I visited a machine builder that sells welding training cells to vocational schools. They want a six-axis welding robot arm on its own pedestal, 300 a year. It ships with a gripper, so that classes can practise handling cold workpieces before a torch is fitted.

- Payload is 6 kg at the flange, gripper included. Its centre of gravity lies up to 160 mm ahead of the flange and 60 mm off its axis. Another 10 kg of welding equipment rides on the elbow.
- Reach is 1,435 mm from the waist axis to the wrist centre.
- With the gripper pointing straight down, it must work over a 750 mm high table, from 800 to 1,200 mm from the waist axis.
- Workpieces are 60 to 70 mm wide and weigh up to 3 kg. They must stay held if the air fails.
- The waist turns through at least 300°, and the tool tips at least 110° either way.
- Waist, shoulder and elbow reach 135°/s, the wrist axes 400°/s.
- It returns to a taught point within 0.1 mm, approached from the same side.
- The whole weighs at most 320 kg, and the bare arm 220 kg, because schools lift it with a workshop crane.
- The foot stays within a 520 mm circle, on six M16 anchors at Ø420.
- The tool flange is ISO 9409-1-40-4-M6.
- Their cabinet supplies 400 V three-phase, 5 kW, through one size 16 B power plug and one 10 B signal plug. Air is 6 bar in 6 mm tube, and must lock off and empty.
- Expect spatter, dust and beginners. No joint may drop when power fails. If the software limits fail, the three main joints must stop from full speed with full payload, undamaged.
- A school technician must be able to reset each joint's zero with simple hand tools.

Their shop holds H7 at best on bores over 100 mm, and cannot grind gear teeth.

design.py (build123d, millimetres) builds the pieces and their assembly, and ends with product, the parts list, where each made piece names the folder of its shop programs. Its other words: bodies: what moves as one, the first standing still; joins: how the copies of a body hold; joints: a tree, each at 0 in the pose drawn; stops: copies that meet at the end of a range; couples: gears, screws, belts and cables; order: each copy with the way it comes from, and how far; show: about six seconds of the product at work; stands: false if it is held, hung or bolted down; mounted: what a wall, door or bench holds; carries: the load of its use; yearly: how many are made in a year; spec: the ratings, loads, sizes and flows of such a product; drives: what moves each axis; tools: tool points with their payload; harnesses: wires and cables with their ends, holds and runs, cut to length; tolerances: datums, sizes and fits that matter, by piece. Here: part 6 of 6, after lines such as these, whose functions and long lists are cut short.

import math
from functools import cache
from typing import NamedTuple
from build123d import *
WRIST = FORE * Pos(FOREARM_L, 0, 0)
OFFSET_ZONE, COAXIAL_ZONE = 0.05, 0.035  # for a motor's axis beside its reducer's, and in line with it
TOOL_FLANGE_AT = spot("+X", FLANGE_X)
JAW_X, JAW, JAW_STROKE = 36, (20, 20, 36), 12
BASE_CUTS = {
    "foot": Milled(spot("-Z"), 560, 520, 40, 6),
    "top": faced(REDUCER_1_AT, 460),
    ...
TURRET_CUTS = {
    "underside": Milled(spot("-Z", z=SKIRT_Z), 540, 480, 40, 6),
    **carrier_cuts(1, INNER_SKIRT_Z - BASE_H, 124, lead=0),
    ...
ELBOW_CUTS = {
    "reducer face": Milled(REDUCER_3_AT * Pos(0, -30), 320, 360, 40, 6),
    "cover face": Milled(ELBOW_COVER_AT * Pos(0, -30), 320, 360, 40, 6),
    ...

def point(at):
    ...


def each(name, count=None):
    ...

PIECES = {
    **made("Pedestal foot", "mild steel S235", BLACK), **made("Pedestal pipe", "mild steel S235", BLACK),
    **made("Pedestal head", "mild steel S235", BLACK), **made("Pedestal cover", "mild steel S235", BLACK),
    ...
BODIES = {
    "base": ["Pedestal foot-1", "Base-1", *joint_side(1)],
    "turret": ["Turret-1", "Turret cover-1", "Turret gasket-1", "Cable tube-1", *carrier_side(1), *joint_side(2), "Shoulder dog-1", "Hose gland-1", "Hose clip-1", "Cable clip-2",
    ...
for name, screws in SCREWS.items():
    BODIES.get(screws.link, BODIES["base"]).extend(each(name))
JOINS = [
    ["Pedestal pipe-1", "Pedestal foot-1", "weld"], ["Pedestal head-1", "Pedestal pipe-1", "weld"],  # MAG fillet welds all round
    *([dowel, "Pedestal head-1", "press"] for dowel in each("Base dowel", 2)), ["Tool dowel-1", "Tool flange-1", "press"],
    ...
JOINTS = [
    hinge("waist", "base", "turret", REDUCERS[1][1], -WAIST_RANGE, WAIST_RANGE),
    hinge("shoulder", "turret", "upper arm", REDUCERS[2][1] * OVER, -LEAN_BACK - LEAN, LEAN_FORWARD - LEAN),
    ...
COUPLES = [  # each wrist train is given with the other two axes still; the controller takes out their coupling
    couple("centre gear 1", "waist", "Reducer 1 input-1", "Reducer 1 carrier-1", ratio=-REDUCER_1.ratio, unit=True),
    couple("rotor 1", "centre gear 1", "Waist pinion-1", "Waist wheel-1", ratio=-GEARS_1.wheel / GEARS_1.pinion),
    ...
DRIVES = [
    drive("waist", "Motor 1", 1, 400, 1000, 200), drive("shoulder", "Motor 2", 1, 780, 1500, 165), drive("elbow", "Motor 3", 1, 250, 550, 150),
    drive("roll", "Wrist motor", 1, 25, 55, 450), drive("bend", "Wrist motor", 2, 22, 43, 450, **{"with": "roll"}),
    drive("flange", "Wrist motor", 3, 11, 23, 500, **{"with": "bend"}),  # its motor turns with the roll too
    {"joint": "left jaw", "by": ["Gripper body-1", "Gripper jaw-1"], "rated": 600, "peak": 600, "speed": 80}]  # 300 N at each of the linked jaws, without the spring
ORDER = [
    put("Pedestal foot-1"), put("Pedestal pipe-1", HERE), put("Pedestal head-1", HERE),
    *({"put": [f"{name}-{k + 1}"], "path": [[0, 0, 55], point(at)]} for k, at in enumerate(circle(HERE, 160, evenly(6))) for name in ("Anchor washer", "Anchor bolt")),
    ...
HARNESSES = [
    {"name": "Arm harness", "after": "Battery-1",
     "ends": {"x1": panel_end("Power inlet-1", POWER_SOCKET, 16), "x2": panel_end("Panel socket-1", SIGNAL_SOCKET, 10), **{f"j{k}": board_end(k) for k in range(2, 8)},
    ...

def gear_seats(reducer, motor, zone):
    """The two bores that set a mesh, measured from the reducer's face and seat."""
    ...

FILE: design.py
TOLERANCES = {"Base": gear_seats(BASE_CUTS["chamber"], BASE_CUTS["motor pilot"], OFFSET_ZONE),
              "Turret": gear_seats(TURRET_CUTS["reducer seat"], TURRET_CUTS["motor pilot"], COAXIAL_ZONE),
              "Elbow housing": gear_seats(ELBOW_CUTS["chamber"], ELBOW_CUTS["motor pilot"], OFFSET_ZONE)}

product = {
    "name": "Six-axis welding robot arm on a pedestal",
    "yearly": 300,
    "pieces": PIECES,
    "bodies": BODIES,
    "joins": JOINS,
    "joints": JOINTS,
    "stops": [{"joint": jaw, "at": at, "between": [f"Gripper jaw-{k}", "Gripper body-1"]} for k, jaw in ((1, "left jaw"), (2, "right jaw")) for at in (0, JAW_STROKE)],
    "couples": COUPLES,
    "drives": DRIVES,
    "tools": [{"on": "Tool flange-1", "at": point(WRIST * TOOL_FLANGE_AT), "payload_kg": 6}],
    "tolerances": TOLERANCES,
    "order": ORDER,
    "harnesses": HARNESSES,
    "show": [
        {"move": {"waist": -56, "shoulder": 25, "elbow": 5, "roll": 90, "bend": -45}, "seconds": 1.4},
        {"move": {"shoulder": 56, "elbow": 0, "bend": -85, "flange": -90}, "seconds": 1},
        {"move": {"left jaw": JAW_STROKE}, "seconds": 0.4},
        {"move": {"shoulder": 10, "elbow": -25, "roll": 0, "bend": 0, "flange": 0}, "seconds": 1.2},
        {"move": {"waist": 60, "shoulder": 30, "elbow": -10, "bend": 50, "flange": 90}, "seconds": 1.4},
        {"move": {"left jaw": 0}, "seconds": 0.4},
        {"move": {"waist": 0, "shoulder": 0, "elbow": 0, "bend": 0, "flange": 0}, "seconds": 1.2}],
    "stands": False,
    "mounted": ["Pedestal foot-1", *each("Anchor bolt")],
    "carries": [{"on": ["Tool flange-1"], "newtons": 60}, {"on": ["Equipment shelf-1"], "newtons": 100}],
    "spec": {"grams": 192000 + 80000 + 9000, "volts": 400, "watts": 5000},
}
